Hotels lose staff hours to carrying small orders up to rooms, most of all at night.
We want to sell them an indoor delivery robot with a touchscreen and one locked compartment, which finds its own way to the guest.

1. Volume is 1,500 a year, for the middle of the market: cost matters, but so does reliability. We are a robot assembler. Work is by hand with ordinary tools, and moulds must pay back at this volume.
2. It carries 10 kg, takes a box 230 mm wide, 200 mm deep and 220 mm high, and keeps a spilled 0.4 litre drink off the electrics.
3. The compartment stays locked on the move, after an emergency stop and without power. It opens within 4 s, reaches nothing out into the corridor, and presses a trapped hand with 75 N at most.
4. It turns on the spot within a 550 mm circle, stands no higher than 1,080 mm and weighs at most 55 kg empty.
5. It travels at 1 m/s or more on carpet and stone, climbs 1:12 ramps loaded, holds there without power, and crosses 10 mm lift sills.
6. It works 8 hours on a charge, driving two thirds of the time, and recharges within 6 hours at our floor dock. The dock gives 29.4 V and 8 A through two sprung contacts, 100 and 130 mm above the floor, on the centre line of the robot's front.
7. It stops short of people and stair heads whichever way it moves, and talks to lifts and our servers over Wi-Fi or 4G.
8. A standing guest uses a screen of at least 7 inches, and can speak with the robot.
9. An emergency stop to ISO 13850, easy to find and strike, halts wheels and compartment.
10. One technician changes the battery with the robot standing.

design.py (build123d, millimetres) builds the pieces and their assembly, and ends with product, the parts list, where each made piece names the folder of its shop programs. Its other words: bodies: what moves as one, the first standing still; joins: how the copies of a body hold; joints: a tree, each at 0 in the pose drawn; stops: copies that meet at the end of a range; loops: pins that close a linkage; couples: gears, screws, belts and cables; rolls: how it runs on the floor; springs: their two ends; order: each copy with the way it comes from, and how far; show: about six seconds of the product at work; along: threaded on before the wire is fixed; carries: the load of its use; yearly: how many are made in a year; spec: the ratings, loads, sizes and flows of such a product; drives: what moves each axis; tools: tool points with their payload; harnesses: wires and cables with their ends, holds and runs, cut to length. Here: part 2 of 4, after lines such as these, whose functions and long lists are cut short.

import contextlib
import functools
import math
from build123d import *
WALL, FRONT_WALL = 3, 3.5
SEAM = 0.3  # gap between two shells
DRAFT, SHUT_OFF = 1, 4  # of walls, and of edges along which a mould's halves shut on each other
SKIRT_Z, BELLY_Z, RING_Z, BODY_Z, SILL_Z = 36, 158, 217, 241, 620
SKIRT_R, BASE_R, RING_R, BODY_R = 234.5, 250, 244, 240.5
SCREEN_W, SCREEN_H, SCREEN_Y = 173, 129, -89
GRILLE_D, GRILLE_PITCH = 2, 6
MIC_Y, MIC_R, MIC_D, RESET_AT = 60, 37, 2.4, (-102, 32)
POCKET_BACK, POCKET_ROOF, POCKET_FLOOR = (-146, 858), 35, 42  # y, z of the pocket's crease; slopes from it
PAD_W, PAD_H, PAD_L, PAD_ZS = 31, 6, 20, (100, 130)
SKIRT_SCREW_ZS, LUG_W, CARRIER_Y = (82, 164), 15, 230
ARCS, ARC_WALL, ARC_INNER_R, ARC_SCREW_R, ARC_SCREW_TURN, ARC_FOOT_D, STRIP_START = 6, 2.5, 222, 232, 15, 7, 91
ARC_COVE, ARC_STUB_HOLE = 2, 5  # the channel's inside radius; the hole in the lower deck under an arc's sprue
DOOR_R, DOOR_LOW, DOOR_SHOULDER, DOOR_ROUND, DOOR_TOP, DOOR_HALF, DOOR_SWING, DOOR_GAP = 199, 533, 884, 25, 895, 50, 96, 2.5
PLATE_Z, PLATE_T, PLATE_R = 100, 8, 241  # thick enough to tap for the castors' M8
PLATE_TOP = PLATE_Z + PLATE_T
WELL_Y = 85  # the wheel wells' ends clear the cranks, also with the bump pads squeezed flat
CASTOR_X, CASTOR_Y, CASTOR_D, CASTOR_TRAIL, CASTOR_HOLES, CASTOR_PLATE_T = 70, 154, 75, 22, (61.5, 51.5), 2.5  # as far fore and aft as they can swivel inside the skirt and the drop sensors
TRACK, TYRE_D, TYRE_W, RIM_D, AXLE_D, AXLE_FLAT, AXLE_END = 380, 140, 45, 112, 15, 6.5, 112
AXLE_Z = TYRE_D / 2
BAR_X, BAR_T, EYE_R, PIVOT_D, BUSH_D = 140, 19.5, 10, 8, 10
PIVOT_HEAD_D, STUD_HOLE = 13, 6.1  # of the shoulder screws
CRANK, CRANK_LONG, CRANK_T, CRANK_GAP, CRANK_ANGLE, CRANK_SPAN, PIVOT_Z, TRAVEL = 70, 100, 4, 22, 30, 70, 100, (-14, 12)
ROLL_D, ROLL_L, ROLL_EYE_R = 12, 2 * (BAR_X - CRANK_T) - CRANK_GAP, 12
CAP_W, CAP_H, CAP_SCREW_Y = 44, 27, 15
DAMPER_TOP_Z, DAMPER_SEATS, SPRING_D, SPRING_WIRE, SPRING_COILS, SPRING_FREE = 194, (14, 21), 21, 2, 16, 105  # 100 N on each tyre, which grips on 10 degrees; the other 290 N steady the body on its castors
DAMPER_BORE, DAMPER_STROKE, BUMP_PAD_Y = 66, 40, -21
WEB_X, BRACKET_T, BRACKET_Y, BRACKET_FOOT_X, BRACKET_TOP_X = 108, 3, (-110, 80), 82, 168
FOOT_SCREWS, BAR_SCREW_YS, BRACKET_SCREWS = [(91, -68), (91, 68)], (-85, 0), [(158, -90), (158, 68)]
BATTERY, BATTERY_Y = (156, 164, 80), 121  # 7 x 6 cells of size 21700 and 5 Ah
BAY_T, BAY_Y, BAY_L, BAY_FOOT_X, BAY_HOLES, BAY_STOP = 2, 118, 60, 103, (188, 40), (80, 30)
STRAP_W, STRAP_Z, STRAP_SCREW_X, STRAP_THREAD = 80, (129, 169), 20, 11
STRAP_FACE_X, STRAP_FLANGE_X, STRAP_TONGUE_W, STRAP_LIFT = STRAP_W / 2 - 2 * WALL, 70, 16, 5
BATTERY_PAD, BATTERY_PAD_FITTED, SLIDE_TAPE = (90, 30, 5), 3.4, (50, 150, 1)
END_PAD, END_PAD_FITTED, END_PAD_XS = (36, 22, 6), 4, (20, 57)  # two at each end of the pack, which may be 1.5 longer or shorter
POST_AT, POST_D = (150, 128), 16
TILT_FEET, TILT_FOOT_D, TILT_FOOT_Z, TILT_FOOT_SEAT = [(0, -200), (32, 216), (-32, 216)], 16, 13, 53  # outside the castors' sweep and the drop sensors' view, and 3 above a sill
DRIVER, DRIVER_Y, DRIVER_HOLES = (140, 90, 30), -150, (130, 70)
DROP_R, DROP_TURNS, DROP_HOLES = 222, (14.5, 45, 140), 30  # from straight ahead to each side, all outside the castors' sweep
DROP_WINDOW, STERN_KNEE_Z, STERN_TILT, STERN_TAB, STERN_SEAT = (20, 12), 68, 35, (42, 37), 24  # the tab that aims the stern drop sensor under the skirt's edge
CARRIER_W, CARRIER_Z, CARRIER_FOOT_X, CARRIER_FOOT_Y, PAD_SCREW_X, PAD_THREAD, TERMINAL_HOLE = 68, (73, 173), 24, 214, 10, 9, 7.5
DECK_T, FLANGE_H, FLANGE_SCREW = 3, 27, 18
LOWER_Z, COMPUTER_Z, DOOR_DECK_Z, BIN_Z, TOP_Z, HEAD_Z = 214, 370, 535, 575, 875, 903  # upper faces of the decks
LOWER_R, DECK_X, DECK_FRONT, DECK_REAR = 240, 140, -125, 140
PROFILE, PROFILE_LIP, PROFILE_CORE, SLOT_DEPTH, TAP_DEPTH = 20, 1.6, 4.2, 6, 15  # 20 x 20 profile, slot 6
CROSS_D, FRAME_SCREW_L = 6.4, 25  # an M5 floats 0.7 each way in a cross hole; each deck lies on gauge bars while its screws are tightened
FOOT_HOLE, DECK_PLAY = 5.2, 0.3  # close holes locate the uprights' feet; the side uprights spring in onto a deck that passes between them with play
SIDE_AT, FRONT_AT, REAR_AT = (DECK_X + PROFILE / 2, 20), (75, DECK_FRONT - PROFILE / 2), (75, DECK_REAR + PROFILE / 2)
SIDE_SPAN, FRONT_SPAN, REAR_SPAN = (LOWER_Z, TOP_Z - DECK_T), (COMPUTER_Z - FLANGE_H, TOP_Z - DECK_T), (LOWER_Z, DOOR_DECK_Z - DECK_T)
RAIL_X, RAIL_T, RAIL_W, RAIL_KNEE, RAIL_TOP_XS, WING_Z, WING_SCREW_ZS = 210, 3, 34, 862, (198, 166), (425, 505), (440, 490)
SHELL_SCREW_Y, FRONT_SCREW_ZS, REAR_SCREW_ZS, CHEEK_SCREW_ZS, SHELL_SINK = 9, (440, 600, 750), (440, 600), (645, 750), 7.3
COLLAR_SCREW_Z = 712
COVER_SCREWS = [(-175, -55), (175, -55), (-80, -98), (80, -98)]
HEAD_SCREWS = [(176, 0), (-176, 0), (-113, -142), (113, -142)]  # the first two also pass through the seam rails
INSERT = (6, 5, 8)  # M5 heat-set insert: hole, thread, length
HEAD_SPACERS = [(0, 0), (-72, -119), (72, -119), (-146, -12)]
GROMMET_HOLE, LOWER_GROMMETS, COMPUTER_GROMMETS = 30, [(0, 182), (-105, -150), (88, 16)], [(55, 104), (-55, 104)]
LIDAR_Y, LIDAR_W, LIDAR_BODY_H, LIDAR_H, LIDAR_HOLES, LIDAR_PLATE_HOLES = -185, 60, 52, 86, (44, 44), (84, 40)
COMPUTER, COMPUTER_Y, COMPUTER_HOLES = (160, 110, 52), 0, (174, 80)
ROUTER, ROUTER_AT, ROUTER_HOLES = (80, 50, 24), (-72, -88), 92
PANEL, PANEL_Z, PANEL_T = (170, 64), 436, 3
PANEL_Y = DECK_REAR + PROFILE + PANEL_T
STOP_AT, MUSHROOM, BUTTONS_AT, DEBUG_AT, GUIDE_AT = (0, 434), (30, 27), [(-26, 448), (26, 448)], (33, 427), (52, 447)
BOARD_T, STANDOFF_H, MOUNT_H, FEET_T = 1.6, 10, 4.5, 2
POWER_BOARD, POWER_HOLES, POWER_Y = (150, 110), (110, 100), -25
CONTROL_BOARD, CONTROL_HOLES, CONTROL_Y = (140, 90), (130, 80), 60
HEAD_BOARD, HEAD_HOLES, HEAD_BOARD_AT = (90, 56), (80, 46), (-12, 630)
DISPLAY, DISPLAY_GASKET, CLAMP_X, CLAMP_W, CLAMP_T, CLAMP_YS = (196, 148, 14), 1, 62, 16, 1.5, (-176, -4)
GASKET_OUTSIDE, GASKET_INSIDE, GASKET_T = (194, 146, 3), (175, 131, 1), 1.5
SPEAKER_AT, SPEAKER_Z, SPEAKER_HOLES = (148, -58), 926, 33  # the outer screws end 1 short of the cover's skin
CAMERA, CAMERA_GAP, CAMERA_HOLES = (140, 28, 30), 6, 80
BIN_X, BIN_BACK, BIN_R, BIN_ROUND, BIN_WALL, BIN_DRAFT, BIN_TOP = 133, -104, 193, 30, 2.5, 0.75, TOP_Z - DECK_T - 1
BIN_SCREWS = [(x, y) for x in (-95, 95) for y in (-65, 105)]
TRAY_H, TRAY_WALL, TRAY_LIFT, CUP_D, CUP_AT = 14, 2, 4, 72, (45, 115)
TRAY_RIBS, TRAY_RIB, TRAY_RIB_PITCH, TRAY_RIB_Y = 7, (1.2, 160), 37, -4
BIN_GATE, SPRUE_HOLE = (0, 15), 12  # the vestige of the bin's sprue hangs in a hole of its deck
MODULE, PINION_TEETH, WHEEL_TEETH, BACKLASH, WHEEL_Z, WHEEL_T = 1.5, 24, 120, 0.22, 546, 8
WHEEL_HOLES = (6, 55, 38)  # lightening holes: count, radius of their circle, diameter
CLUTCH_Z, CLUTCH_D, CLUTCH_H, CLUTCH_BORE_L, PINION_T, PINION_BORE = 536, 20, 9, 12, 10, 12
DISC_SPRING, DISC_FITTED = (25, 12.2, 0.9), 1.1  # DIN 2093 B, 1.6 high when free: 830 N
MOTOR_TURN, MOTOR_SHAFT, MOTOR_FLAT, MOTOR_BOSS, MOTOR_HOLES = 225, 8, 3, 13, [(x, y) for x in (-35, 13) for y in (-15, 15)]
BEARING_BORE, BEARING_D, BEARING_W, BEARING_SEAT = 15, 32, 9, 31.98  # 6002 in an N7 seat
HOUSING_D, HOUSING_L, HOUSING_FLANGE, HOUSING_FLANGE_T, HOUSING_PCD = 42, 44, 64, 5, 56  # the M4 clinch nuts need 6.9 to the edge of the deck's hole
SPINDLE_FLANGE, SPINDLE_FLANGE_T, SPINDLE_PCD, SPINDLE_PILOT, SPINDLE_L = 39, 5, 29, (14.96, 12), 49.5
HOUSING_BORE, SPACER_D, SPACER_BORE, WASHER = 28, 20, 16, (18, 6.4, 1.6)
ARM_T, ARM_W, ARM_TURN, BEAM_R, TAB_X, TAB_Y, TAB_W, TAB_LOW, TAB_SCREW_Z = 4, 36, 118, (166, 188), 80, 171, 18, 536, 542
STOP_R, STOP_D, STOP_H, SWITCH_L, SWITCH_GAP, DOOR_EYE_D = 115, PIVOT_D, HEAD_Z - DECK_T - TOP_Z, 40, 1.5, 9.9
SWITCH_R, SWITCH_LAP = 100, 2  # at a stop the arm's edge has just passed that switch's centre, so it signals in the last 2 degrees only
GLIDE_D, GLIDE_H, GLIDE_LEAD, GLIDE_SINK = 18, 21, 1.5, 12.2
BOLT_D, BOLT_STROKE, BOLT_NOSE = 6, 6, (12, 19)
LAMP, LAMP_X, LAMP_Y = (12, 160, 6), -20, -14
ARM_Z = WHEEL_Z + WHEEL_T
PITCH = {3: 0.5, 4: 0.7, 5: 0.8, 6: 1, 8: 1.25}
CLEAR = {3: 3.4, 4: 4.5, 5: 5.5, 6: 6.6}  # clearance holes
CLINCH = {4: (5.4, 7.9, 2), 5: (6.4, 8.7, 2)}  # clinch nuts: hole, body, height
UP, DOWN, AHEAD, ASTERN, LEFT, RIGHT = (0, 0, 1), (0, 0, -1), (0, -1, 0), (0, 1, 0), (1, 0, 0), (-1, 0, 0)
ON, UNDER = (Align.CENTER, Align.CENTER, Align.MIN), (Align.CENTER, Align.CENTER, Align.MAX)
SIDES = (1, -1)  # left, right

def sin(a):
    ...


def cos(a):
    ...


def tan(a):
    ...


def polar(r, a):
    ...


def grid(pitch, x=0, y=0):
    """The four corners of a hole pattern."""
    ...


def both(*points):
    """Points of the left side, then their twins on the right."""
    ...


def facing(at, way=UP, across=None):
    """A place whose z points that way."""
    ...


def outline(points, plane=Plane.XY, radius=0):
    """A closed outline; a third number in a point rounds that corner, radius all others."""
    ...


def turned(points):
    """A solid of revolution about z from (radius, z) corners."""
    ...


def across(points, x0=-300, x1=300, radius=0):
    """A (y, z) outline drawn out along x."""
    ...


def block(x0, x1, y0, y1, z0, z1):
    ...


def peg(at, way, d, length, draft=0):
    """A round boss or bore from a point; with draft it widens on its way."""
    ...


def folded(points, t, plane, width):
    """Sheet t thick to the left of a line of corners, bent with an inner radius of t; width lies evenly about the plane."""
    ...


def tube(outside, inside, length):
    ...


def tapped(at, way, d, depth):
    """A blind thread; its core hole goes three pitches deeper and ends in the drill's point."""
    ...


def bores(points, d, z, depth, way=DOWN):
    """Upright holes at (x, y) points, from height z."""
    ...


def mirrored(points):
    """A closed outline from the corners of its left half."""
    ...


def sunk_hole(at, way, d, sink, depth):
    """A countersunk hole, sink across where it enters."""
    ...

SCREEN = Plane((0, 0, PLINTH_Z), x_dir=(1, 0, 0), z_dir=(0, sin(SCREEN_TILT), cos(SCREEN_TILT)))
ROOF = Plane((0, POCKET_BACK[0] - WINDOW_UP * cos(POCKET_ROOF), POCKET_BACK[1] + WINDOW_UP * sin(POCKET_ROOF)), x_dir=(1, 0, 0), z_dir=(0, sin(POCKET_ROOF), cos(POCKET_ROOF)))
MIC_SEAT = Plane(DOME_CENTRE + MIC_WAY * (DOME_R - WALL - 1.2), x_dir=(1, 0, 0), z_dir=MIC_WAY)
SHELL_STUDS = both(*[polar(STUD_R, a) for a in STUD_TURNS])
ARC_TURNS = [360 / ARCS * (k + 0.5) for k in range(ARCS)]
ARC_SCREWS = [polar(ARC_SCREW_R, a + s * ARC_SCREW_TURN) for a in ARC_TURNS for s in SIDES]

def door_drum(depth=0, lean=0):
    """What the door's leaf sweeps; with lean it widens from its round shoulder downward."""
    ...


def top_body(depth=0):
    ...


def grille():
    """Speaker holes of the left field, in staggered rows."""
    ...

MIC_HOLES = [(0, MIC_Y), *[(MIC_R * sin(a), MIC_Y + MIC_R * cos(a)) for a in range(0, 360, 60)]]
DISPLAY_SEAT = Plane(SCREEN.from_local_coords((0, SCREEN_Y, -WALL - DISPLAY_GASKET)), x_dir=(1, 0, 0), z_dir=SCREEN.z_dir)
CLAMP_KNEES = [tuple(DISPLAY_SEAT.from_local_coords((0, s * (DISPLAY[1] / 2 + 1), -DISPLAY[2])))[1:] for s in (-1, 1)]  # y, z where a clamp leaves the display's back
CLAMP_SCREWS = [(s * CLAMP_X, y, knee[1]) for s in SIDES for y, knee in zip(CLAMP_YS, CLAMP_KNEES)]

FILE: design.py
SPEAKER_SCREWS = both(*[(SPEAKER_AT[0] + s * SPEAKER_HOLES * cos(45), SPEAKER_AT[1], SPEAKER_Z) for s in SIDES])


def make_top_cover():
    bosses = [((x, y, HEAD_Z), 11, INSERT[0]) for x, y in HEAD_SCREWS] + [(at, 6, 2.3) for at in CLAMP_SCREWS + SPEAKER_SCREWS]
    with BuildPart() as cover:
        add(top_body())
        with BuildPart(mode=Mode.SUBTRACT):  # the room inside, less what stands in it
            add(top_body(WALL))
            add([peg(at, UP, d, 80, 0.6) - Pos(at) * turned([(0, 0), (pilot / 2, 0), (pilot / 2, INSERT[2]), (pilot / 2 - 0.65, 80), (0, 80)]) for at, d, pilot in bosses], mode=Mode.SUBTRACT)
            with BuildSketch(MIC_SEAT):
                Circle(MIC_R + 7)
            extrude(amount=5, dir=UP, mode=Mode.SUBTRACT)
            with BuildSketch(DISPLAY_SEAT.offset(-2)):  # a rim that locates the screen
                RectangleRounded(DISPLAY[0] + 3.6, DISPLAY[1] + 4, 4)
                RectangleRounded(DISPLAY[0] + 0.4, DISPLAY[1] + 0.8, 2, mode=Mode.SUBTRACT)
            extrude(amount=4, dir=UP, mode=Mode.SUBTRACT)
        add(door_drum(-2, SHUT_OFF), mode=Mode.SUBTRACT)  # the edge beside the door leans
        with BuildSketch(SCREEN):
            with Locations((0, SCREEN_Y)):
                RectangleRounded(SCREEN_W, SCREEN_H, 1)
        extrude(amount=5, dir=UP, both=True, mode=Mode.SUBTRACT)
        holes = [p for p in both(*grille()) if all(math.dist(p, at[:2]) > d / 2 + 2.5 for at, d, _ in bosses)]
        add([peg((x, y, 905), UP, GRILLE_D, 70) for x, y in holes] + [peg((x, y, 900), UP, MIC_D, 50) for x, y in [*MIC_HOLES, RESET_AT]], mode=Mode.SUBTRACT)
    return cover.part


# ================================ Base and suspension ================================

MOVING_PIVOTS = [(s * CRANK_SPAN / 2, PIVOT_Z) for s in (-1, 1)]  # y, z: front, rear
FIXED_PIVOTS = [(y - CRANK * cos(CRANK_ANGLE), z + CRANK * sin(CRANK_ANGLE)) for y, z in MOVING_PIVOTS]
DAMPER_FOOT = (FIXED_PIVOTS[1][0] + CRANK_LONG * cos(CRANK_ANGLE), FIXED_PIVOTS[1][1] - CRANK_LONG * sin(CRANK_ANGLE))
DAMPER_TOP = (DAMPER_FOOT[0], DAMPER_TOP_Z)
DROOP, BUMP = [CRANK_ANGLE - math.degrees(math.asin(sin(CRANK_ANGLE) - rise / CRANK)) for rise in TRAVEL]
DAMPER_OPEN = math.dist(DAMPER_TOP, (FIXED_PIVOTS[1][0] + CRANK_LONG * cos(CRANK_ANGLE - DROOP), FIXED_PIVOTS[1][1] - CRANK_LONG * sin(CRANK_ANGLE - DROOP)))
REBOUND = round(DAMPER_OPEN - math.dist(DAMPER_TOP, DAMPER_FOOT), 2)
SPRING_FITTED = DAMPER_TOP_Z - DAMPER_FOOT[1] - sum(DAMPER_SEATS)
LOWER_UNDER = LOWER_Z - DECK_T
BAR_TOP = LOWER_UNDER - BRACKET_T
CASTORS = grid((2 * CASTOR_X, 2 * CASTOR_Y))
CASTOR_SCREWS = [p for at in CASTORS for p in grid(CASTOR_HOLES, *at)]
POSTS = grid((2 * POST_AT[0], 2 * POST_AT[1]))
BAY_SCREWS, STRAP_SCREWS = grid(BAY_HOLES, 0, BAY_Y), both((STRAP_SCREW_X, CARRIER_Y - WALL, PLATE_Z + PLATE_T / 2))
CARRIER_SCREWS = both((CARRIER_FOOT_X, -CARRIER_FOOT_Y))
# At speed it is the depth camera that finds a stair: it sees the floor to 1.5 m ahead, and a stop from 1.2 m/s takes 0.45 m.
# The drop sensors guard what it can't see: creeping at 0.35 m/s, turning, and backing at 0.2 m/s.
# The stern sensor sees the floor at y 248, 72 behind the trailing castors; a stop from 0.2 m/s takes 33.
# There is no bumper and no range sensor astern: the robot turns on the spot, and backs only over floor that it has just crossed, with the driver limited to 50 N.
DROPS = [Rot(0, 0, s * a) * Pos(0, -DROP_R) for a in DROP_TURNS for s in SIDES]
STERN_KNEE = facing((0, CARRIER_Y, STERN_KNEE_Z), (0, -sin(STERN_TILT), cos(STERN_TILT)))
STERN_DROP = STERN_KNEE * Pos(0, -STERN_SEAT, WALL)
STERN_SCREWS = [STERN_DROP * Pos(s * DROP_HOLES / 2, 0) for s in SIDES]
DROP_SCREWS = [tuple((at * Pos(s * DROP_HOLES / 2, 0)).position)[:2] for at in DROPS for s in SIDES]
DRIVER_SCREWS, POWER_SCREWS, CONTROL_SCREWS = grid(DRIVER_HOLES, 0, DRIVER_Y), grid(POWER_HOLES, 0, POWER_Y), grid(CONTROL_HOLES, 0, CONTROL_Y)
PLATE_THREADS = {8: CASTOR_SCREWS, 6: both(*FOOT_SCREWS) + TILT_FEET, 5: BAY_SCREWS, 4: DRIVER_SCREWS + CARRIER_SCREWS, 3: POWER_SCREWS + DROP_SCREWS}
BATTERY_Z = PLATE_TOP + SLIDE_TAPE[2]
BAY_ROOF = BATTERY_Z + BATTERY[2] + BATTERY_PAD_FITTED
BAY_FRONT, BAY_REAR = [BATTERY_Y + s * (BATTERY[1] / 2 + END_PAD_FITTED) for s in (-1, 1)]


def make_base_plate(drilled=True):
    well = [(WEB_X + BRACKET_T, -WELL_Y), (160, -WELL_Y), (219, -77), (219, 78), (160, WELL_Y), (WEB_X + BRACKET_T, WELL_Y)]
    with BuildPart() as plate:
        with BuildSketch(Plane.XY.offset(PLATE_Z)):
            Circle(PLATE_R)
            Rectangle(2 * BASE_R, 2 * (CARRIER_Y - WALL), mode=Mode.INTERSECT)
            with Locations((0, -CARRIER_Y)):  # way for the lower pad's terminal
                RectangleRounded(30, 40, 4, mode=Mode.SUBTRACT)
            with Locations((0, CARRIER_Y)):  # way for the stern sensor's lead
                RectangleRounded(18, 46, 4, mode=Mode.SUBTRACT)
            for s in SIDES:  # wheel wells
                add(outline([(s * x, y) for x, y in well], radius=6), mode=Mode.SUBTRACT)
            with Locations(*DROPS):
                SlotOverall(*DROP_WINDOW, mode=Mode.SUBTRACT)
        extrude(amount=PLATE_T)
        for d, points in {**PLATE_THREADS, CLEAR[5]: POSTS}.items():
            add(bores(points, d, PLATE_TOP, PLATE_T), mode=Mode.SUBTRACT)
        if drilled:
            add([tapped(at, AHEAD, 4, STRAP_THREAD) for at in STRAP_SCREWS], mode=Mode.SUBTRACT)
    return plate.part


def make_battery_bay():
    """A bridge on the base plate with a padded stop at its front; the pack slides in under it from the rear, with the robot standing."""
    x = BATTERY[0] / 2 + 1
    with BuildPart() as bay:
        add(folded(mirrored([(-BAY_FOOT_X, PLATE_TOP), (-x, PLATE_TOP), (-x, BAY_ROOF)]), BAY_T, Plane.XZ.offset(-BAY_Y), BAY_L))
        add(folded([(BAY_FRONT, BAY_ROOF - BAY_STOP[1]), (BAY_FRONT, BAY_ROOF), (BAY_Y, BAY_ROOF)], BAY_T, Plane.YZ, BAY_STOP[0]))
        add(bores(BAY_SCREWS, 6, PLATE_TOP, BAY_T, UP), mode=Mode.SUBTRACT)
    return bay.part


def make_battery_strap():
    """Spans from the base plate's edge, where it is screwed, to two slots in the lower deck, so that a knock on the rear skirt half goes into the frame.

    The return flanges of its wings press foam pads on the pack, and its foot carries the stern drop sensor.
    """
    x, tab, low = STRAP_FACE_X, STERN_TAB[0] / 2, STERN_KNEE_Z + 10
    shoulder, top = LOWER_UNDER - 3, LOWER_UNDER + STRAP_LIFT - 0.5
    face = [(tab, low), (x, PLATE_Z - 4, 5), (x, top, 2), (x - STRAP_TONGUE_W, top, 2), (x - STRAP_TONGUE_W, shoulder, 2)]
    wing = [(STRAP_FLANGE_X, BAY_REAR + WALL), (STRAP_W / 2, BAY_REAR + WALL), (STRAP_W / 2, CARRIER_Y)]
    foot = [tuple((STERN_KNEE * Pos(0, -STERN_TAB[1])).position)[1:], (CARRIER_Y, STERN_KNEE_Z), (CARRIER_Y, low)]
    with BuildPart() as strap:
        extrude(outline(mirrored(face), Plane.XZ.offset(-CARRIER_Y)), WALL, dir=AHEAD)
        add(folded(mirrored(wing), WALL, Plane.XY.offset(sum(STRAP_Z) / 2), STRAP_Z[1] - STRAP_Z[0]))
        add(folded(foot, WALL, Plane.YZ, STERN_TAB[0]))
        with BuildSketch(Plane(STERN_DROP)):
            SlotOverall(*DROP_WINDOW)
        extrude(amount=-WALL, mode=Mode.SUBTRACT)
        add([at * peg((0, 0, 0), DOWN, 3, WALL) for at in STERN_SCREWS], mode=Mode.SUBTRACT)
        add([peg(at, ASTERN, CLEAR[4], WALL) for at in STRAP_SCREWS] + [peg((0, CARRIER_Y, z), AHEAD, 4, WALL) for z in SKIRT_SCREW_ZS], mode=Mode.SUBTRACT)
    return strap.part


def make_left_bracket():
    middle = Plane.XZ.offset(-sum(BRACKET_Y) / 2)
    with BuildPart() as bracket:
        add(folded([(BRACKET_TOP_X, LOWER_UNDER), (WEB_X, LOWER_UNDER), (WEB_X, PLATE_TOP + BRACKET_T), (BRACKET_FOOT_X, PLATE_TOP + BRACKET_T)], BRACKET_T, middle, BRACKET_Y[1] - BRACKET_Y[0]))
        add(across([(-48, 128), (32, 128), (32, 190), (-48, 190)], WEB_X, WEB_X + BRACKET_T, 14), mode=Mode.SUBTRACT)  # way for the motor's lead
        with BuildSketch(Plane.YZ.offset(WEB_X)):  # way for the roll bar
            with Locations((BRACKET_Y[0], FIXED_PIVOTS[0][1])):
                SlotCenterToCenter(2 * (FIXED_PIVOTS[0][0] - BRACKET_Y[0]), ROLL_D + 4)
        extrude(amount=BRACKET_T, mode=Mode.SUBTRACT)
        add(bores(FOOT_SCREWS, CLEAR[6], PLATE_TOP, BRACKET_T, UP), mode=Mode.SUBTRACT)
        for points, d in (([(BAR_X, y) for y in BAR_SCREW_YS], CLEAR[6]), (BRACKET_SCREWS, CLINCH[5][0]), ([SIDE_AT], 12)):
            add(bores(points, d, LOWER_UNDER, BRACKET_T), mode=Mode.SUBTRACT)
    return bracket.part


def make_right_bracket():
    with BuildPart() as bracket:
        add(make_left_bracket())
        mirror(about=Plane.YZ, mode=Mode.REPLACE)
    return bracket.part


def bush_seats(pivots):
    """Reamed bores through a bar, with a lead-in at each end."""
    r, z = BUSH_D / 2, BAR_T / 2
    return [Pos(*p) * turned([(0, -z), (r + 0.4, -z), (r, 0.4 - z), (r, z - 0.4), (r + 0.4, z), (0, z)]) for p in pivots]


# Bars and caps lie flat as they are milled: their x is the robot's y, their y its height.
def make_fixed_bar():
    (front, low), (rear, high) = FIXED_PIVOTS[0], DAMPER_TOP
    with BuildPart() as bar:
        extrude(outline([(front - EYE_R, low - EYE_R, EYE_R), (-8, low - EYE_R, 6), (20, high - EYE_R, 12), (rear + EYE_R, high - EYE_R, EYE_R), (rear + EYE_R, BAR_TOP, 3), (front - EYE_R, BAR_TOP, 3)]), BAR_T / 2, both=True)
        add(bush_seats([*FIXED_PIVOTS, DAMPER_TOP]), mode=Mode.SUBTRACT)
        add([tapped((y, BAR_TOP, 0), AHEAD, 6, TAP_DEPTH) for y in BAR_SCREW_YS], mode=Mode.SUBTRACT)
    return bar.part


def make_moving_bar():
    end, seat = CRANK_SPAN / 2 + EYE_R, AXLE_Z + AXLE_FLAT
    with BuildPart() as bar:
        extrude(outline(mirrored([(CAP_W / 2 + 2, seat, 3), (end, PIVOT_Z - 7, EYE_R), (end, PIVOT_Z + EYE_R, EYE_R)])), BAR_T / 2, both=True)
        add(bush_seats(MOVING_PIVOTS), mode=Mode.SUBTRACT)
        add([tapped((s * CAP_SCREW_Y, seat, 0), ASTERN, 6, TAP_DEPTH) for s in SIDES], mode=Mode.SUBTRACT)
    return bar.part


def make_axle_cap():
    """Stops 0.5 short of the bar, so that its screws press the axle's flat on it; the origin is on the axle."""
    top, r = AXLE_FLAT - 0.5, AXLE_D / 2 + 0.05
    with BuildPart() as cap:
        with BuildSketch():
            with Locations((0, top - CAP_H / 2)):
                RectangleRounded(CAP_W, CAP_H, 1.5)
            with Locations((0, CAP_H / 2 + 0.05)):
                SlotCenterToCenter(CAP_H, 2 * r, rotation=90, mode=Mode.SUBTRACT)
        extrude(amount=BAR_T / 2, both=True)
        add([peg((s * CAP_SCREW_Y, top, 0), AHEAD, CLEAR[6], CAP_H) for s in SIDES], mode=Mode.SUBTRACT)
    return cap.part


def crank(*reaches, eye=0):
    with BuildPart() as link:
        with BuildSketch():
            with Locations((reaches[-1] / 2, 0)):
                SlotCenterToCenter(reaches[-1], 2 * EYE_R)
            if eye:
                Circle(eye)
            with Locations(*[(x, 0) for x in (0, *reaches)]):
                Circle(PIVOT_D / 2, mode=Mode.SUBTRACT)
        extrude(amount=CRANK_T)
    return link.part


def make_short_crank():
    return crank(CRANK)


def make_long_crank():
    return crank(CRANK, CRANK_LONG)


def make_roll_crank():
    """An inner front crank, with a land for the fillet weld round the roll bar."""
    return crank(CRANK, eye=ROLL_EYE_R)


def make_roll_bar():
    """Anti-roll bar: both wheels rise and fall together, so that sideways the body stands on the tyres' track, and a wheel lifts only at 58 N m.

    The front pivot screws tighten on its faced ends.
    """
    with BuildPart() as bar:
        Cylinder(ROLL_D / 2, ROLL_L, align=ON)
        add([tapped((0, 0, 0), UP, 6, TAP_DEPTH), tapped((0, 0, ROLL_L), DOWN, 6, TAP_DEPTH)], mode=Mode.SUBTRACT)
    return bar.part


def make_spring():
    return tube(SPRING_D, SPRING_D - 2 * SPRING_WIRE, SPRING_FITTED)


def make_post():
    length = LOWER_UNDER - PLATE_TOP
    with BuildPart() as post:
        Cylinder(POST_D / 2, length, align=ON)
        chamfer(post.edges().filter_by(GeomType.CIRCLE), 0.5)
        add([tapped((0, 0, 0), UP, 5, TAP_DEPTH), tapped((0, 0, length), DOWN, 5, TAP_DEPTH)], mode=Mode.SUBTRACT)
    return post.part


def make_tilt_foot():
    """Catches the robot when a shove tilts it over its castors. z = 0 bears on the base plate; the screw's head is sunk, so that only acetal meets the floor."""
    r, bore, long = TILT_FOOT_D / 2, CLEAR[6] / 2, PLATE_Z - TILT_FOOT_Z
    return turned([(bore, 0), (r, 0), (r, long, 1), (5.5, long), (5.5, TILT_FOOT_SEAT), (bore, TILT_FOOT_SEAT)])


def make_skirt_carrier():
    """Holds the charging pads and the middle of the front skirt half; its back bears on the base plate's edge."""
    back = WALL - CARRIER_Y
    with BuildPart() as carrier:
        extrude(outline(mirrored([(CARRIER_W / 2, CARRIER_Z[0]), (CARRIER_W / 2, 140), (10, CARRIER_Z[1])]), Plane.XZ.offset(CARRIER_Y), 5), WALL, dir=ASTERN)
        for s in SIDES:  # feet with gussets
            inner, outer, top, tip = s * (CARRIER_FOOT_X - 8), s * (CARRIER_W / 2 - 1), PLATE_TOP + WALL, 6 - CARRIER_FOOT_Y
            with BuildPart():
                extrude(outline([(PLATE_TOP, inner), (PLATE_TOP, outer), (top + 25, outer), (top + 25, outer - 2 * s), (top, outer - 2 * s), (top, inner)], Plane.ZX.offset(back)), tip - back, taper=0.55)
                add(across([(back, top + 25), (tip, top + 1), (tip, top + 26)]), mode=Mode.SUBTRACT)
            with BuildSketch(Plane.XY.offset(PLATE_TOP)):
                with Locations((s * CARRIER_FOOT_X, 5 - CARRIER_FOOT_Y)):
                    SlotCenterToCenter(10, CLEAR[4], rotation=90)
            extrude(amount=WALL, mode=Mode.SUBTRACT)
        for z in SKIRT_SCREW_ZS:
            add(peg((0, back, z), ASTERN, 9, 9, -DRAFT))
            add(peg((0, -CARRIER_Y, z), ASTERN, 3.25, 12, 0.55), mode=Mode.SUBTRACT)
        add([peg((x, back, z), AHEAD, d, WALL) for x, d in (*both((PAD_SCREW_X, CLEAR[3])), (0, TERMINAL_HOLE)) for z in PAD_ZS], mode=Mode.SUBTRACT)
    return carrier.part


def make_charging_pad():
    """The outer threads hold it; the middle one takes a brass post for the lead, so that no contact is clamped through plastic."""
    with BuildPart() as pad:
        Box(PAD_W, PAD_H, PAD_L, align=ON)
        fillet(pad.edges().filter_by(Axis.X), 1)
        add([tapped((k * PAD_SCREW_X, 0, 0), UP, 3, PAD_THREAD) for k in (-1, 0, 1)], mode=Mode.SUBTRACT)
    return pad.part


# ================================ Frame ================================

LIDAR_SCREWS, LIDAR_PLATE_SCREWS = grid(LIDAR_HOLES, 0, LIDAR_Y), grid(LIDAR_PLATE_HOLES, 0, LIDAR_Y)

COMPUTER_SCREWS = grid(COMPUTER_HOLES, 0, COMPUTER_Y) + [(ROUTER_AT[0] + s * ROUTER_HOLES / 2, ROUTER_AT[1]) for s in SIDES]
PINION_AT = polar(MODULE * (PINION_TEETH + WHEEL_TEETH) / 2, MOTOR_TURN)
MOTOR_SCREWS = [(PINION_AT[0] + y, PINION_AT[1] - x) for x, y in MOTOR_HOLES]
HOUSING_SCREWS = [polar(HOUSING_PCD / 2, a) for a in range(0, 360, 90)]
SPINDLE_SCREWS = [polar(SPINDLE_PCD / 2, a) for a in range(0, 360, 90)]
STOP_LEAD = math.degrees(math.asin((ARM_W + STOP_D) / 2 / STOP_R))
DOOR_STOPS = [polar(STOP_R, ARM_TURN + STOP_LEAD), polar(STOP_R, ARM_TURN - DOOR_SWING - STOP_LEAD)]  # shut, open
SWITCH_LEAD = math.degrees(math.asin((ARM_W / 2 - SWITCH_LAP) / SWITCH_R))
DOOR_SWITCHES = [polar(SWITCH_R, ARM_TURN + SWITCH_LEAD), polar(SWITCH_R, ARM_TURN - DOOR_SWING - SWITCH_LEAD)]
BOLT_AT = polar(STOP_R, ARM_TURN - math.degrees(math.asin((ARM_W + BOLT_D + 1) / 2 / STOP_R)))
HEAD_BOARD_SCREWS = grid(HEAD_HOLES, *HEAD_BOARD_AT)  # x, z
CAMERA_BACK = ROOF.offset(CAMERA_GAP + CAMERA[2])
DECK_SCREW_ZS = (COMPUTER_Z - FLANGE_SCREW, DOOR_DECK_Z - FLANGE_SCREW, BIN_Z - DECK_T + FLANGE_SCREW)
FLANGE_X = DECK_X - DECK_PLAY
UPRIGHTS = {  # span, tapped ends and cross holes
    "side": (SIDE_SPAN, (UP, DOWN), [(z, LEFT) for z in DECK_SCREW_ZS] + [(z, AHEAD) for z in WING_SCREW_ZS]),
    "front": (FRONT_SPAN, (DOWN,), [(z, AHEAD) for z in (*DECK_SCREW_ZS, COLLAR_SCREW_Z)]),
    "rear": (REAR_SPAN, (UP, DOWN), [(z, AHEAD) for z in (*DECK_SCREW_ZS[:2], PANEL_Z)]),
}


def make_lower_deck():
    with BuildPart() as deck:
        with BuildSketch(Plane.XY.offset(LOWER_UNDER)):
            Circle(LOWER_R)
            with Locations((0, LIDAR_Y)):
                RectangleRounded(LIDAR_W + 4, LIDAR_W + 4, 4, mode=Mode.SUBTRACT)
            with Locations(*both((STRAP_FACE_X - STRAP_TONGUE_W / 2, CARRIER_Y - WALL / 2))):  # slots for the battery strap's tongues
                SlotCenterToCenter(STRAP_TONGUE_W + 1, WALL + 2 * SEAM, mode=Mode.SUBTRACT)
        extrude(amount=DECK_T)
        for points, d in ((POSTS + both(*BRACKET_SCREWS), CLEAR[5]), (both(SIDE_AT, REAR_AT), FOOT_HOLE), (SHELL_STUDS, STUD_HOLE), (both(*[(BAR_X, y) for y in BAR_SCREW_YS]), 13), (LOWER_GROMMETS, GROMMET_HOLE),
                          ([polar(ARC_SCREW_R, a) for a in ARC_TURNS], ARC_STUB_HOLE), (ARC_SCREWS + CONTROL_SCREWS + LIDAR_PLATE_SCREWS + COVER_SCREWS, 3), (DRIVER_SCREWS + POWER_SCREWS, 10)):  # the last let a driver through
            add(bores(points, d, LOWER_Z, DECK_T), mode=Mode.SUBTRACT)
    return deck.part


def make_lidar_plate():
    with BuildPart() as plate:
        with BuildSketch():
            RectangleRounded(LIDAR_PLATE_HOLES[0] + 14, LIDAR_W + 2, 5)
            with GridLocations(*LIDAR_HOLES, 2, 2):
                Circle(CLEAR[3] / 2, mode=Mode.SUBTRACT)
            with GridLocations(*LIDAR_PLATE_HOLES, 2, 2):  # slots to aim it
                SlotCenterToCenter(2, CLEAR[3], rotation=90, mode=Mode.SUBTRACT)
        extrude(amount=PANEL_T)
    return plate.part


def upright(span, tapped_ends, cross_holes):
    length, face = span[1] - span[0], PROFILE / 2
    slot = outline(mirrored([(3.1, face + 1), (3.1, face - PROFILE_LIP), (5.5, face - PROFILE_LIP), (5.5, face - 3.4), (2.9, face - SLOT_DEPTH)]))
    with BuildPart() as profile:
        with BuildSketch():
            RectangleRounded(PROFILE, PROFILE, 1)
            Circle(PROFILE_CORE / 2, mode=Mode.SUBTRACT)
            with PolarLocations(0, 4):
                add(slot, mode=Mode.SUBTRACT)
        extrude(amount=length)
        add([peg((0, 0, length * (way == DOWN)), way, 5, TAP_DEPTH) for way in tapped_ends], mode=Mode.SUBTRACT)
        with Locations(*[facing(Vector(side) * face + (0, 0, z - span[0]), side) for z, side in cross_holes]):
            Hole(CROSS_D / 2, PROFILE)
    return profile.part


def make_side_upright():
    return upright(*UPRIGHTS["side"])


def make_front_upright():
    return upright(*UPRIGHTS["front"])


def make_rear_upright():
    return upright(*UPRIGHTS["rear"])


def tray_deck(top):
    """A deck with four flanges turned down against the uprights."""
    x, front, rear, low = FLANGE_X - 2 * DECK_T, DECK_FRONT + 2 * DECK_T, DECK_REAR - 2 * DECK_T, top - FLANGE_H
    half = FRONT_AT[0] + PROFILE / 2
    with BuildPart() as deck:
        extrude(outline(mirrored([(x, front, 8), (x, 100, 8), (half + 12, rear, 8)]), Plane.XY.offset(top)), DECK_T, dir=DOWN)
        add(folded(mirrored([(FLANGE_X, low), (FLANGE_X, top)]), DECK_T, Plane.XZ, 170))
        add(folded([(DECK_REAR, low), (DECK_REAR, top), (DECK_FRONT, top), (DECK_FRONT, low)], DECK_T, Plane.YZ, 2 * half))
        add([peg(p.position, -p.z_axis.direction, CLINCH[5][0], DECK_T) for p in flange_nuts(top - FLANGE_SCREW)], mode=Mode.SUBTRACT)
    return deck.part


def flange_nuts(z, rear=True):
    """Clinch nuts inside a deck's flanges, for screws that come from outside through the side, front and rear uprights."""
    return ([facing((s * (FLANGE_X - DECK_T), SIDE_AT[1], z), (-s, 0, 0), UP) for s in SIDES] + [facing((s * FRONT_AT[0], DECK_FRONT + DECK_T, z), ASTERN, UP) for s in SIDES]
            + [facing((s * REAR_AT[0], DECK_REAR - DECK_T, z), AHEAD, UP) for s in SIDES if rear])


def make_computer_deck():
    with BuildPart() as deck:
        add(tray_deck(COMPUTER_Z))
        add(bores(COMPUTER_SCREWS, 3, COMPUTER_Z, DECK_T) + bores(COMPUTER_GROMMETS, GROMMET_HOLE, COMPUTER_Z, DECK_T), mode=Mode.SUBTRACT)
    return deck.part


def make_door_deck():
    with BuildPart() as deck:
        add(tray_deck(DOOR_DECK_Z))
        for points, d in (([(0, 0)], HOUSING_D + 0.2), (HOUSING_SCREWS + DOOR_STOPS, CLINCH[4][0]), (DOOR_SWITCHES, 8.4), ([BOLT_AT], BOLT_NOSE[0] + 0.2),
                          ([PINION_AT], MOTOR_BOSS + 0.2), (MOTOR_SCREWS, CLEAR[4])):
            add(bores(points, d, DOOR_DECK_Z, DECK_T), mode=Mode.SUBTRACT)
    return deck.part


def make_bin_deck():
    x, under = FLANGE_X - 2 * DECK_T, BIN_Z - DECK_T
    with BuildPart() as deck:
        extrude(outline(mirrored([(x, DECK_FRONT + 2 * DECK_T), (x, 120), (60, 170)]), Plane.XY.offset(under), 8), DECK_T, dir=UP)
        add(folded(mirrored([(-FLANGE_X, under + FLANGE_H), (-FLANGE_X, under)]), DECK_T, Plane.XZ, 200))
        add(folded([(DECK_FRONT, HEAD_BOARD_AT[1] + 32), (DECK_FRONT, under), (0, under)], DECK_T, Plane.YZ, 2 * FRONT_AT[0] + PROFILE))
        add([peg(p.position, -p.z_axis.direction, CLINCH[5][0], DECK_T) for p in flange_nuts(under + FLANGE_SCREW, False)], mode=Mode.SUBTRACT)
        add([peg((x, DECK_FRONT, z), ASTERN, 3, DECK_T) for x, z in HEAD_BOARD_SCREWS] + bores(BIN_SCREWS, CLINCH[4][0], BIN_Z, DECK_T), mode=Mode.SUBTRACT)
        add(bores([BIN_GATE], SPRUE_HOLE, BIN_Z, DECK_T), mode=Mode.SUBTRACT)
    return deck.part


def make_top_deck():
    """The bin's roof; cables pass through the notch between the front uprights."""
    with BuildPart() as deck:
        extrude(outline(mirrored([(64, -111), (64, -146), (87, -146), (92, -124), (140, -100), (162, -20), (162, 40), (138, 120), (90, 86, 12), (0, 130, 120)]), Plane.XY.offset(TOP_Z), 3), DECK_T, dir=DOWN)
        add(bores(both(SIDE_AT, FRONT_AT), CROSS_D, TOP_Z, DECK_T) + bores(HEAD_SPACERS, CLINCH[4][0], TOP_Z, DECK_T), mode=Mode.SUBTRACT)
    return deck.part


def make_head_plate():
    """Lies above the door's sweep, on spacers and both seam rails, and carries the top cover; its front tab aims the depth camera."""
    under, back = HEAD_Z - DECK_T, CAMERA_BACK.origin
    knee = back.Y + (back.Z - under) / tan(POCKET_ROOF)
    root = knee + 2 * DECK_T * tan(POCKET_ROOF / 2)
    with BuildPart() as plate:
        with BuildSketch(Plane.XY.offset(under)):
            add(outline(mirrored([(90, root), (100, -151), (124, -151), (186, -24), (186, 14)]), radius=5))
            add(outline(mirrored([(54, -128), (54, -98)]), radius=6), mode=Mode.SUBTRACT)  # way for the screen's cables
        extrude(amount=DECK_T)
        add(folded([tuple(CAMERA_BACK.from_local_coords((0, -10)))[1:], (knee, under), (root + 5, under)], DECK_T, Plane.YZ, CAMERA_HOLES + 20))
        add(bores(HEAD_SPACERS, CLEAR[4], HEAD_Z, DECK_T) + bores(HEAD_SCREWS, 6, HEAD_Z, DECK_T), mode=Mode.SUBTRACT)
        add([peg(CAMERA_BACK.from_local_coords((s * CAMERA_HOLES / 2, 0)), ROOF.z_dir, CLEAR[3], DECK_T) for s in SIDES], mode=Mode.SUBTRACT)
    return plate.part


def make_left_rail():
    """Takes the shells' screws behind the side strip. Its wing reaches in to the upright, and its top, outside the door's sweep, carries an end of the head plate."""
    face, top = SIDE_AT[1] + PROFILE / 2 + RAIL_T, HEAD_Z - DECK_T
    with BuildPart() as rail:
        add(folded([(RAIL_X, WING_Z[0]), (RAIL_X, RAIL_KNEE), *[(x, top) for x in RAIL_TOP_XS]], RAIL_T, Plane.XZ, RAIL_W))
        add(folded([(RAIL_X, 0), (RAIL_X, face), (DECK_X + 1, face)], RAIL_T, Plane.XY.offset(sum(WING_Z) / 2), WING_Z[1] - WING_Z[0]))
        add([peg((SIDE_AT[0], face, z), AHEAD, CLINCH[5][0], RAIL_T) for z in WING_SCREW_ZS] + bores(HEAD_SCREWS[:1], CLEAR[6], top, RAIL_T), mode=Mode.SUBTRACT)
        for y, heights in ((-SHELL_SCREW_Y, FRONT_SCREW_ZS), (SHELL_SCREW_Y, REAR_SCREW_ZS + CHEEK_SCREW_ZS)):
            add([peg((RAIL_X, y, z), RIGHT, 3, RAIL_T) for z in heights], mode=Mode.SUBTRACT)
    return rail.part


def make_right_rail():
    with BuildPart() as rail:
        add(make_left_rail())
        mirror(about=Plane.YZ, mode=Mode.REPLACE)
    return rail.part


def make_service_panel():
    with BuildPart() as panel:
        with BuildSketch(Plane.XZ.offset(-PANEL_Y)):
            with Locations((0, PANEL_Z)):
                RectangleRounded(*PANEL, 5)
            for points, d in (([STOP_AT, *both(GUIDE_AT)], 16.2), ([*BUTTONS_AT, DEBUG_AT], 12.2), (both((REAR_AT[0], PANEL_Z)), CLINCH[5][0])):
                with Locations(*points):
                    Circle(d / 2, mode=Mode.SUBTRACT)
        extrude(amount=PANEL_T)
    return panel.part


def make_display_clamp():
    (front, rear), (front_y, rear_y) = CLAMP_KNEES, CLAMP_YS
    with BuildPart() as clamp:
        add(folded([(rear_y + 5, rear[1]), rear, front, (front_y - 5, front[1])], CLAMP_T, Plane.YZ, CLAMP_W))
        add([peg((0, y, knee[1]), DOWN, CLEAR[3], CLAMP_T) for y, knee in zip(CLAMP_YS, CLAMP_KNEES)], mode=Mode.SUBTRACT)
    return clamp.part


def make_display_gasket():
    """Foam, squeezed by a third."""
    with BuildPart() as gasket:
        with BuildSketch():
            RectangleRounded(*GASKET_OUTSIDE)
            RectangleRounded(*GASKET_INSIDE, mode=Mode.SUBTRACT)
        extrude(amount=GASKET_T)
    return gasket.part


def bare_board(size, holes):
    with BuildPart() as board:
        with BuildSketch():
            Rectangle(*size)
            with GridLocations(*holes, 2, 2):
                Circle(1.6, mode=Mode.SUBTRACT)
        extrude(amount=BOARD_T)
    return board.part


def make_power_board():
    return bare_board(POWER_BOARD, POWER_HOLES)


def make_control_board():
    return bare_board(CONTROL_BOARD, CONTROL_HOLES)


def make_head_board():
    return bare_board(HEAD_BOARD, HEAD_HOLES)


# ================================ Bin and door drive ================================


def bin_plan(z, inset, corner):
    """The bin's outline at height z, drawn in by inset; corner rounds the two at the door."""
    x, r = BIN_X - inset, BIN_R - inset
    y = math.sqrt(r * r - x * x)
    with BuildSketch(Plane.XY.offset(z)) as plan:
        with BuildLine():
            Polyline((-x, y), (-x, BIN_BACK + inset), (x, BIN_BACK + inset), (x, y))
            ThreePointArc((x, y), (0, r), (-x, y))
        make_face()
        fillet(plan.vertices().group_by(Axis.Y)[0], BIN_ROUND - inset)
        fillet(plan.vertices().group_by(Axis.Y)[-1], corner)
    return plan.sketch


def bin_body(depth=0):
    top = BIN_TOP + depth
    with BuildPart() as solid:
        loft([bin_plan(z, depth - (z - BIN_Z) * tan(BIN_DRAFT), 7.5 - depth) for z in (BIN_Z + depth, top)], ruled=True)
        fillet(solid.faces().sort_by(Axis.Z)[0].edges(), 5 - depth)
    return solid.part


def bin_openings():
    """The mouth, and a notch for the lamp's lead."""
    with BuildPart() as notch:
        extrude(outline([(LAMP_X - 7, TOP_Z - 15, 3), (LAMP_X + 7, TOP_Z - 15, 3), (LAMP_X + 9, TOP_Z), (LAMP_X - 9, TOP_Z)], Plane.XZ), 150, dir=AHEAD)
    return [across([(134, SILL_Z - 2), (BASE_R, SILL_Z - 2), (BASE_R, TOP_Z), (130, TOP_Z)]), notch.part]


def make_bin():
    with BuildPart() as tub:
        add(bin_body())
        add(bin_body(BIN_WALL), mode=Mode.SUBTRACT)
        add(bin_openings() + bores(BIN_SCREWS, 5, BIN_Z, BIN_WALL, UP), mode=Mode.SUBTRACT)
    return tub.part


def tray_body(depth=0):
    """A shallow dish with two cup recesses, clear of the bin's screws."""
    with BuildPart() as solid:
        loft([bin_plan(z, BIN_WALL + 2 + depth - z * tan(3), 8 - depth) for z in (TRAY_LIFT + depth, TRAY_H + depth)], ruled=True)
        fillet(solid.faces().sort_by(Axis.Z)[0].edges(), 4 - depth)
        add([peg((x, y, depth), UP, CUP_D - 1.6 * depth, TRAY_LIFT + 0.5, 15) for x, y in both(CUP_AT)])
    return solid.part


def make_spill_tray():
    with BuildPart() as tray:
        add(tray_body())
        add(tray_body(TRAY_WALL), mode=Mode.SUBTRACT)
        with BuildSketch(Plane.XY.offset(TRAY_LIFT)):  # ribs that stand on the bin's floor
            with Locations((0, TRAY_RIB_Y)), GridLocations(TRAY_RIB_PITCH, 0, TRAY_RIBS, 1):
                Rectangle(*TRAY_RIB)
        extrude(amount=-TRAY_LIFT, taper=DRAFT)
    return tray.part


def gear_face(teeth):
    """Involute teeth, 20 degrees, with one tooth on +x."""
    pitch = MODULE * teeth / 2
    base, root, tip = pitch * cos(20), pitch - 1.25 * MODULE, pitch + MODULE
    involute = lambda r: math.degrees(math.tan(a := math.acos(min(base / r, 1))) - a)
    half = lambda r: 90 / teeth - math.degrees(BACKLASH / 2 / pitch) + involute(pitch) - involute(r)
    radii = (root, (root + 2 * pitch) / 3, (2 * pitch + tip) / 3, tip)
    edges = []
    for a in (360 * k / teeth for k in range(teeth)):
        rising, falling = ([Vector(polar(r, a + s * half(r))) for r in radii] for s in (-1, 1))
        edges += [Edge.make_spline(rising), Edge.make_line(rising[-1], falling[-1]), Edge.make_spline(falling[::-1]), Edge.make_line(falling[0], polar(root, a + 360 / teeth - half(root)))]
    return Face(Wire(edges))


def make_door_wheel():
    with BuildPart() as wheel:
        with BuildSketch():
            add(gear_face(WHEEL_TEETH))
            Circle(BEARING_BORE / 2, mode=Mode.SUBTRACT)
            with Locations(*SPINDLE_SCREWS):
                Circle(CLEAR[4] / 2, mode=Mode.SUBTRACT)
            with PolarLocations(WHEEL_HOLES[1], WHEEL_HOLES[0]):
                Circle(WHEEL_HOLES[2] / 2, mode=Mode.SUBTRACT)
        extrude(amount=WHEEL_T)
    return wheel.part


def make_pinion():
    with BuildPart() as pinion:
        with BuildSketch():
            add(gear_face(PINION_TEETH))
        extrude(amount=PINION_T)
        add(sunk_hole((0, 0, 0), UP, PINION_BORE, PINION_BORE + 1, PINION_T), mode=Mode.SUBTRACT)
    return pinion.part


CLUTCH_L, CLUTCH_SPIGOT = CLUTCH_H + PINION_T + DISC_FITTED, PINION_BORE - 0.06


def make_clutch_hub():
    """A disc spring squeezes the pinion on its shoulder. That slips at 2.4 N m, 60 N at the leaf, so that a hand can push the door back against the worm."""
    r, spigot, bore = CLUTCH_D / 2, CLUTCH_SPIGOT / 2, MOTOR_SHAFT / 2
    with BuildPart() as hub:
        add(turned([(bore + 0.4, 0), (r, 0), (r, CLUTCH_H), (spigot, CLUTCH_H), (spigot, CLUTCH_L - 0.3), (spigot - 0.3, CLUTCH_L), (3, CLUTCH_L),
                    (3, CLUTCH_BORE_L + 0.5 + (bore - 3.1) / tan(59)), (bore - 0.1, CLUTCH_BORE_L + 0.5), (bore - 0.1, CLUTCH_BORE_L), (bore, CLUTCH_BORE_L), (bore, 0.4)]))
        add(peg((0, 0, CLUTCH_H / 2), LEFT, 4, CLUTCH_D), mode=Mode.SUBTRACT)
    return hub.part


def make_bearing_housing():
    """Two 6002 seats; z = 0 is the flange's top."""
    seat, low = BEARING_SEAT / 2, -HOUSING_L
    with BuildPart() as housing:
        add(turned([(seat + 0.5, 0), (HOUSING_FLANGE / 2 - 0.5, 0), (HOUSING_FLANGE / 2, -0.5), (HOUSING_FLANGE / 2, -HOUSING_FLANGE_T), (HOUSING_D / 2, -HOUSING_FLANGE_T), (HOUSING_D / 2, low + 1), (HOUSING_D / 2 - 1, low),
                    (seat + 0.5, low), (seat, low + 0.5), (seat, low + BEARING_W), (HOUSING_BORE / 2, low + BEARING_W), (HOUSING_BORE / 2, -BEARING_W), (seat, -BEARING_W), (seat, -0.5)]))
        add(bores(HOUSING_SCREWS, CLEAR[4], 0, HOUSING_FLANGE_T), mode=Mode.SUBTRACT)
    return housing.part


def make_spindle():
    """z = 0 is the face that carries the door wheel."""
    r, pilot, collar = BEARING_BORE / 2, SPINDLE_PILOT[0] / 2, -SPINDLE_FLANGE_T - 1
    with BuildPart() as spindle:
        add(turned([(0, SPINDLE_PILOT[1]), (pilot - 1, SPINDLE_PILOT[1]), (pilot, SPINDLE_PILOT[1] - 1), (pilot, 0), (SPINDLE_FLANGE / 2, 0), (SPINDLE_FLANGE / 2, -SPINDLE_FLANGE_T), (SPACER_D / 2, -SPINDLE_FLANGE_T),
                    (SPACER_D / 2, collar), (r, collar), (r, 1 - SPINDLE_L), (r - 1, -SPINDLE_L), (0, -SPINDLE_L)]))
        add([*bores(SPINDLE_SCREWS, 4, 0, SPINDLE_FLANGE_T), tapped((0, 0, -SPINDLE_L), UP, 6, TAP_DEPTH)], mode=Mode.SUBTRACT)
    return spindle.part


def make_bearing_spacer():
    return tube(SPACER_D, SPACER_BORE, HOUSING_L - 2 * BEARING_W)


def make_door_glide():
    """Stands 1 under the carrier's beam, and bears it when someone leans on the door."""
    r = GLIDE_D / 2
    with BuildPart() as glide:
        add(turned([(0, 0), (r, 0), (r, GLIDE_H - GLIDE_LEAD), (r - GLIDE_LEAD, GLIDE_H), (0, GLIDE_H)]))
        add(sunk_hole((0, 0, GLIDE_H), DOWN, CLEAR[5], GLIDE_SINK, GLIDE_H), mode=Mode.SUBTRACT)
    return glide.part


def make_door_carrier():
    """An arm that passes between the uprights, and a curved beam outside them with two tabs for the leaf."""
    top, root = ARM_Z + ARM_T, TAB_Y - 2 * ARM_T
    with BuildPart() as carrier:
        with BuildSketch(Plane.XY.offset(ARM_Z)):
            Circle(BEAM_R[1])
            Circle(BEAM_R[0], mode=Mode.SUBTRACT)
            Rectangle(2 * TAB_X + TAB_W, 200, align=(Align.CENTER, Align.MIN), mode=Mode.INTERSECT)
            Rectangle(BEAM_R[0] + 3, ARM_W, rotation=ARM_TURN, align=(Align.MIN, Align.CENTER))
            with Locations(*both((TAB_X, root))):
                Rectangle(TAB_W + 8, 30, align=(Align.CENTER, Align.MIN), mode=Mode.SUBTRACT)
            Circle(25)
            Circle(BEARING_BORE / 2 + 0.1, mode=Mode.SUBTRACT)
        extrude(amount=ARM_T)
        add(bores(SPINDLE_SCREWS, CLEAR[4], top, ARM_T), mode=Mode.SUBTRACT)
        for s in SIDES:
            add(folded([(TAB_Y, TAB_LOW), (TAB_Y, top), (root - 3, top)], ARM_T, Plane.YZ.offset(s * TAB_X), TAB_W))
            add(peg((s * TAB_X, TAB_Y, TAB_SCREW_Z), AHEAD, 4, ARM_T), mode=Mode.SUBTRACT)
    return carrier.part


# ================================ Bought units but for their faces ================================

PLUGS = {"XT60": (15.5, 8.2, 8), "MR30": (11.7, 5.5, 6), "RJ45": (11.9, 8.2, 13), "USB-A": (13, 6, 12), "M12 4": (10, 10, 9), "pluggable 3.81 2": (8, 11, 7),
         **{f"JST XH {n}": (2.3 + 2.5 * n, 5.7, 5) for n in range(2, 9)}, **{f"JST PH {n}": (1.8 + 2 * n, 4.5, 4.5) for n in range(2, 9)}}
# Sockets in each unit's own coordinates: kind, mouth, way out.
SOCKETS = {
    "Battery": {"out": ("XT60", (-BATTERY[0] / 2, 42, 50), RIGHT), "can": ("JST XH 3", (BATTERY[0] / 2, 42, 50), LEFT)},
    "Servo driver": {"supply": ("XT60", (0, 30, DRIVER[2]), UP), "can": ("JST XH 4", (0, -33, DRIVER[2]), UP),
                     **{f"phases {k}": ("MR30", (s * 46, 8, DRIVER[2]), UP) for k, s in enumerate(SIDES, 1)}, **{f"encoder {k}": ("JST PH 7", (s * 46, -20, DRIVER[2]), UP) for k, s in enumerate(SIDES, 1)}},
    "Drop sensor": {"out": ("JST PH 3", (0, 0, 16), UP)},
    "Lidar": {"lan": ("M12 4", (14, LIDAR_W / 2, 18), ASTERN), "supply": ("M12 4", (-14, LIDAR_W / 2, 18), ASTERN)},
    "Computer": {"lidar": ("RJ45", (55, COMPUTER[1] / 2, 30), ASTERN), "debug": ("USB-A", (30, COMPUTER[1] / 2, 38), ASTERN), "can": ("JST XH 2", (-35, COMPUTER[1] / 2, 30), ASTERN),
                 "supply": ("pluggable 3.81 2", (-58, COMPUTER[1] / 2, 30), ASTERN), "router": ("RJ45", (14, -COMPUTER[1] / 2, 16), AHEAD), "screen": ("RJ45", (40, -COMPUTER[1] / 2, 24), AHEAD),
                 "camera": ("USB-A", (62, -COMPUTER[1] / 2, 24), AHEAD)},
    "Router": {"lan": ("RJ45", (ROUTER[0] / 2, -14, 14), LEFT), "supply": ("JST XH 2", (-32, ROUTER[1] / 2, 14), ASTERN)},
    "Door motor": {"out": ("JST XH 6", (-104, 0, -16.5), RIGHT)},
    "Touch panel": {"lan": ("RJ45", (38, -20, -DISPLAY[2] - 4), DOWN), "supply": ("JST XH 5", (-40, -20, -DISPLAY[2]), DOWN), "mic": ("JST PH 4", (0, 35, -DISPLAY[2]), DOWN)},
    "Microphone array": {"out": ("JST PH 4", (0, -42, -6), AHEAD)},
    "Sonar": {"out": ("JST PH 4", (0, 0, -21), DOWN)},
}


def sockets(unit):
    """The hollows of a unit's sockets, each round its contact carrier."""
    hollows = []
    for kind, at, out in SOCKETS[unit].values():
        w, h, depth = PLUGS[kind]
        mouth = peg((0, 0, 0), DOWN, w, depth) if kind[:3] == "M12" else block(-w / 2, w / 2, -h / 2, h / 2, -depth, 0)
        hollows.append(facing(at, out) * (mouth - block(2 - w / 2, w / 2 - 2, -h / 8, h / 8, -depth, -1.5)))
    return hollows


def thread(d, start, end, male=False, pitch=None):
    return {"male": male, "d": d, "pitch": pitch or PITCH[d], "from": list(start), "to": list(end)}


# The hub motor's z runs outward along its axle from the middle of the tyre; the flat looks along +x.
def make_hub_stator():
    """Axle, wound stack, spring brake and the two bearings."""
    end, collar, r = AXLE_END - TRACK / 2, BAR_X + BAR_T / 2 - TRACK / 2, AXLE_D / 2
    with BuildPart() as stator:
        add(turned([(0, end), (r - 0.8, end), (r, end + 0.8), (r, collar), (10, collar), (10, -22), (21, -22), (21, -14), (26, -14), (26, -3), (28, -3), (28, -12), (45, -12),
                    (45, 12), (28, 12), (28, 3), (12, 3), (12, 14), (16, 14), (16, 21), (0, 21)]))
        add(block(AXLE_FLAT, 9, -9, 9, end, collar), mode=Mode.SUBTRACT)
    return stator.part


def make_hub_rotor():
    """Magnet ring and both covers."""
    r, w = RIM_D / 2, TYRE_W / 2
    with BuildPart() as rotor:
        add(turned([(10.2, -25), (26, -25), (32, -20), (44, -20), (46, -w), (r, -w), (r, w), (46, w), (44, 20), (26, 20), (20, 24), (0, 24),
                    (0, 21.05), (16.05, 21.05), (16.05, 15), (45.5, 15), (45.5, -15), (21.05, -15), (21.05, -22.05), (10.2, -22.05)]))
        with Locations((0, 0, w), (0, 0, -w)), PolarLocations(r - 5, 6):
            Cylinder(2.5, 2)
    return rotor.part


def make_tyre():
    w = TYRE_W / 2
    return turned([(RIM_D / 2, -w), (TYRE_D / 2, -w, 8), (TYRE_D / 2, w, 8), (RIM_D / 2, w)])


def make_damper_body():
    """Fork, spring seat and tube, hanging from the upper pivot."""
    seat = DAMPER_SEATS[1]
    with BuildPart() as body:
        add(across(mirrored([(9, 2 - seat, 0), (9, 9, 8.5)]), -CRANK_GAP / 2 - CRANK_T, CRANK_GAP / 2 + CRANK_T))
        add([block(-CRANK_GAP / 2, CRANK_GAP / 2, -9, 9, -14, 9), peg((-20, 0, 0), LEFT, PIVOT_D, 40)], mode=Mode.SUBTRACT)
        add(turned([(0, 2 - seat), (12, 2 - seat), (12, -seat), (7.5, -seat), (7.5, -DAMPER_BORE - 4), (2.53, -DAMPER_BORE - 4), (2.53, -DAMPER_BORE), (5.5, -DAMPER_BORE), (5.5, -seat), (0, -seat)]))
    return body.part


def make_damper_rod():
    piston = DAMPER_OPEN - DAMPER_BORE
    return turned([(0, 9), (2.5, 9), (2.5, piston), (5.47, piston), (5.47, piston + 5), (0, piston + 5)])


def make_damper_eye():
    """Screws onto the rod and seats the spring; its origin is on the lower pivot."""
    seat = DAMPER_SEATS[0]
    with BuildPart() as eye:
        add(turned([(0, 6), (5, 6), (5, seat - 2), (10.6, seat - 2), (10.6, seat), (8, seat), (8, seat + 3), (0, seat + 3)]))
        Cylinder(8, CRANK_GAP - 0.5, rotation=(0, 90, 0))
        Cylinder(PIVOT_D / 2 + 0.03, CRANK_GAP, rotation=(0, 90, 0), mode=Mode.SUBTRACT)
        add(peg((0, 0, seat + 3), DOWN, 5, 10), mode=Mode.SUBTRACT)
    return eye.part


CASTOR_AXLE = (0, CASTOR_TRAIL, CASTOR_D / 2 - PLATE_Z)


def make_castor_plate():
    with BuildPart() as plate:
        with BuildSketch():
            RectangleRounded(77, 67, 6)
            with GridLocations(*CASTOR_HOLES, 2, 2):
                Circle(8.2 / 2, mode=Mode.SUBTRACT)
        extrude(amount=-CASTOR_PLATE_T)
        add(turned([(0, -CASTOR_PLATE_T), (18, -CASTOR_PLATE_T), (23, -6.95), (5, -6.95), (5, -14.05), (7.5, -14.05), (5, -16.5), (0, -16.5)]))  # upper race and king pin
    return plate.part


def make_castor_fork():
    _, y, z = CASTOR_AXLE
    with BuildPart() as fork:
        add(across([(-25, -11.5, 0), (25, -11.5, 0), (y + 14, z - 14, 9), (y - 8, z - 8, 9), (-25, -20, 4)], -18.5, 18.5))
        add(block(-16, 16, -50, 50, -99, -14), mode=Mode.SUBTRACT)
        add([turned([(0, -7), (23, -7), (25, -11.5), (0, -11.5)]), peg((-24, y, z), LEFT, 8, 48), *[peg((s * 18.5, y, z), (s, 0, 0), 13, 4) for s in SIDES]])
        add(peg((0, 0, 0), DOWN, 10.1, 20), mode=Mode.SUBTRACT)
    return fork.part

def make_castor_wheel():
    half = [(4.05, 15.9), (9, 15.9), (9, 5), (25, 5), (27, 12.5), (CASTOR_D / 2, 12.5, 4)]
    return turned(half + [(p[0], -p[1], *p[2:]) for p in half[::-1]])


def case(unit, size, feet=None, holes=(), d=CLEAR[3]):
    """A boxed unit with its sockets, on a flange."""
    with BuildPart() as box:
        Box(*size, align=ON)
        fillet(box.edges().filter_by(Axis.Z), 3)
        if feet:
            Box(*feet, FEET_T, align=ON)
            add(bores(holes, d, 0, FEET_T, UP), mode=Mode.SUBTRACT)
        add(sockets(unit), mode=Mode.SUBTRACT)
    return box.part


def make_battery():
    with BuildPart() as battery:
        Box(*BATTERY, align=ON)
        fillet(battery.edges(), 4)
        add(sockets("Battery"), mode=Mode.SUBTRACT)
    return battery.part


def make_battery_pad():
    """Foam, squeezed by a third."""
    with BuildPart() as pad:
        Box(*BATTERY_PAD, align=UNDER)
    return pad.part


def make_end_pad():
    """Foam, squeezed by a third."""
    with BuildPart() as pad:
        Box(*END_PAD, align=ON)
    return pad.part
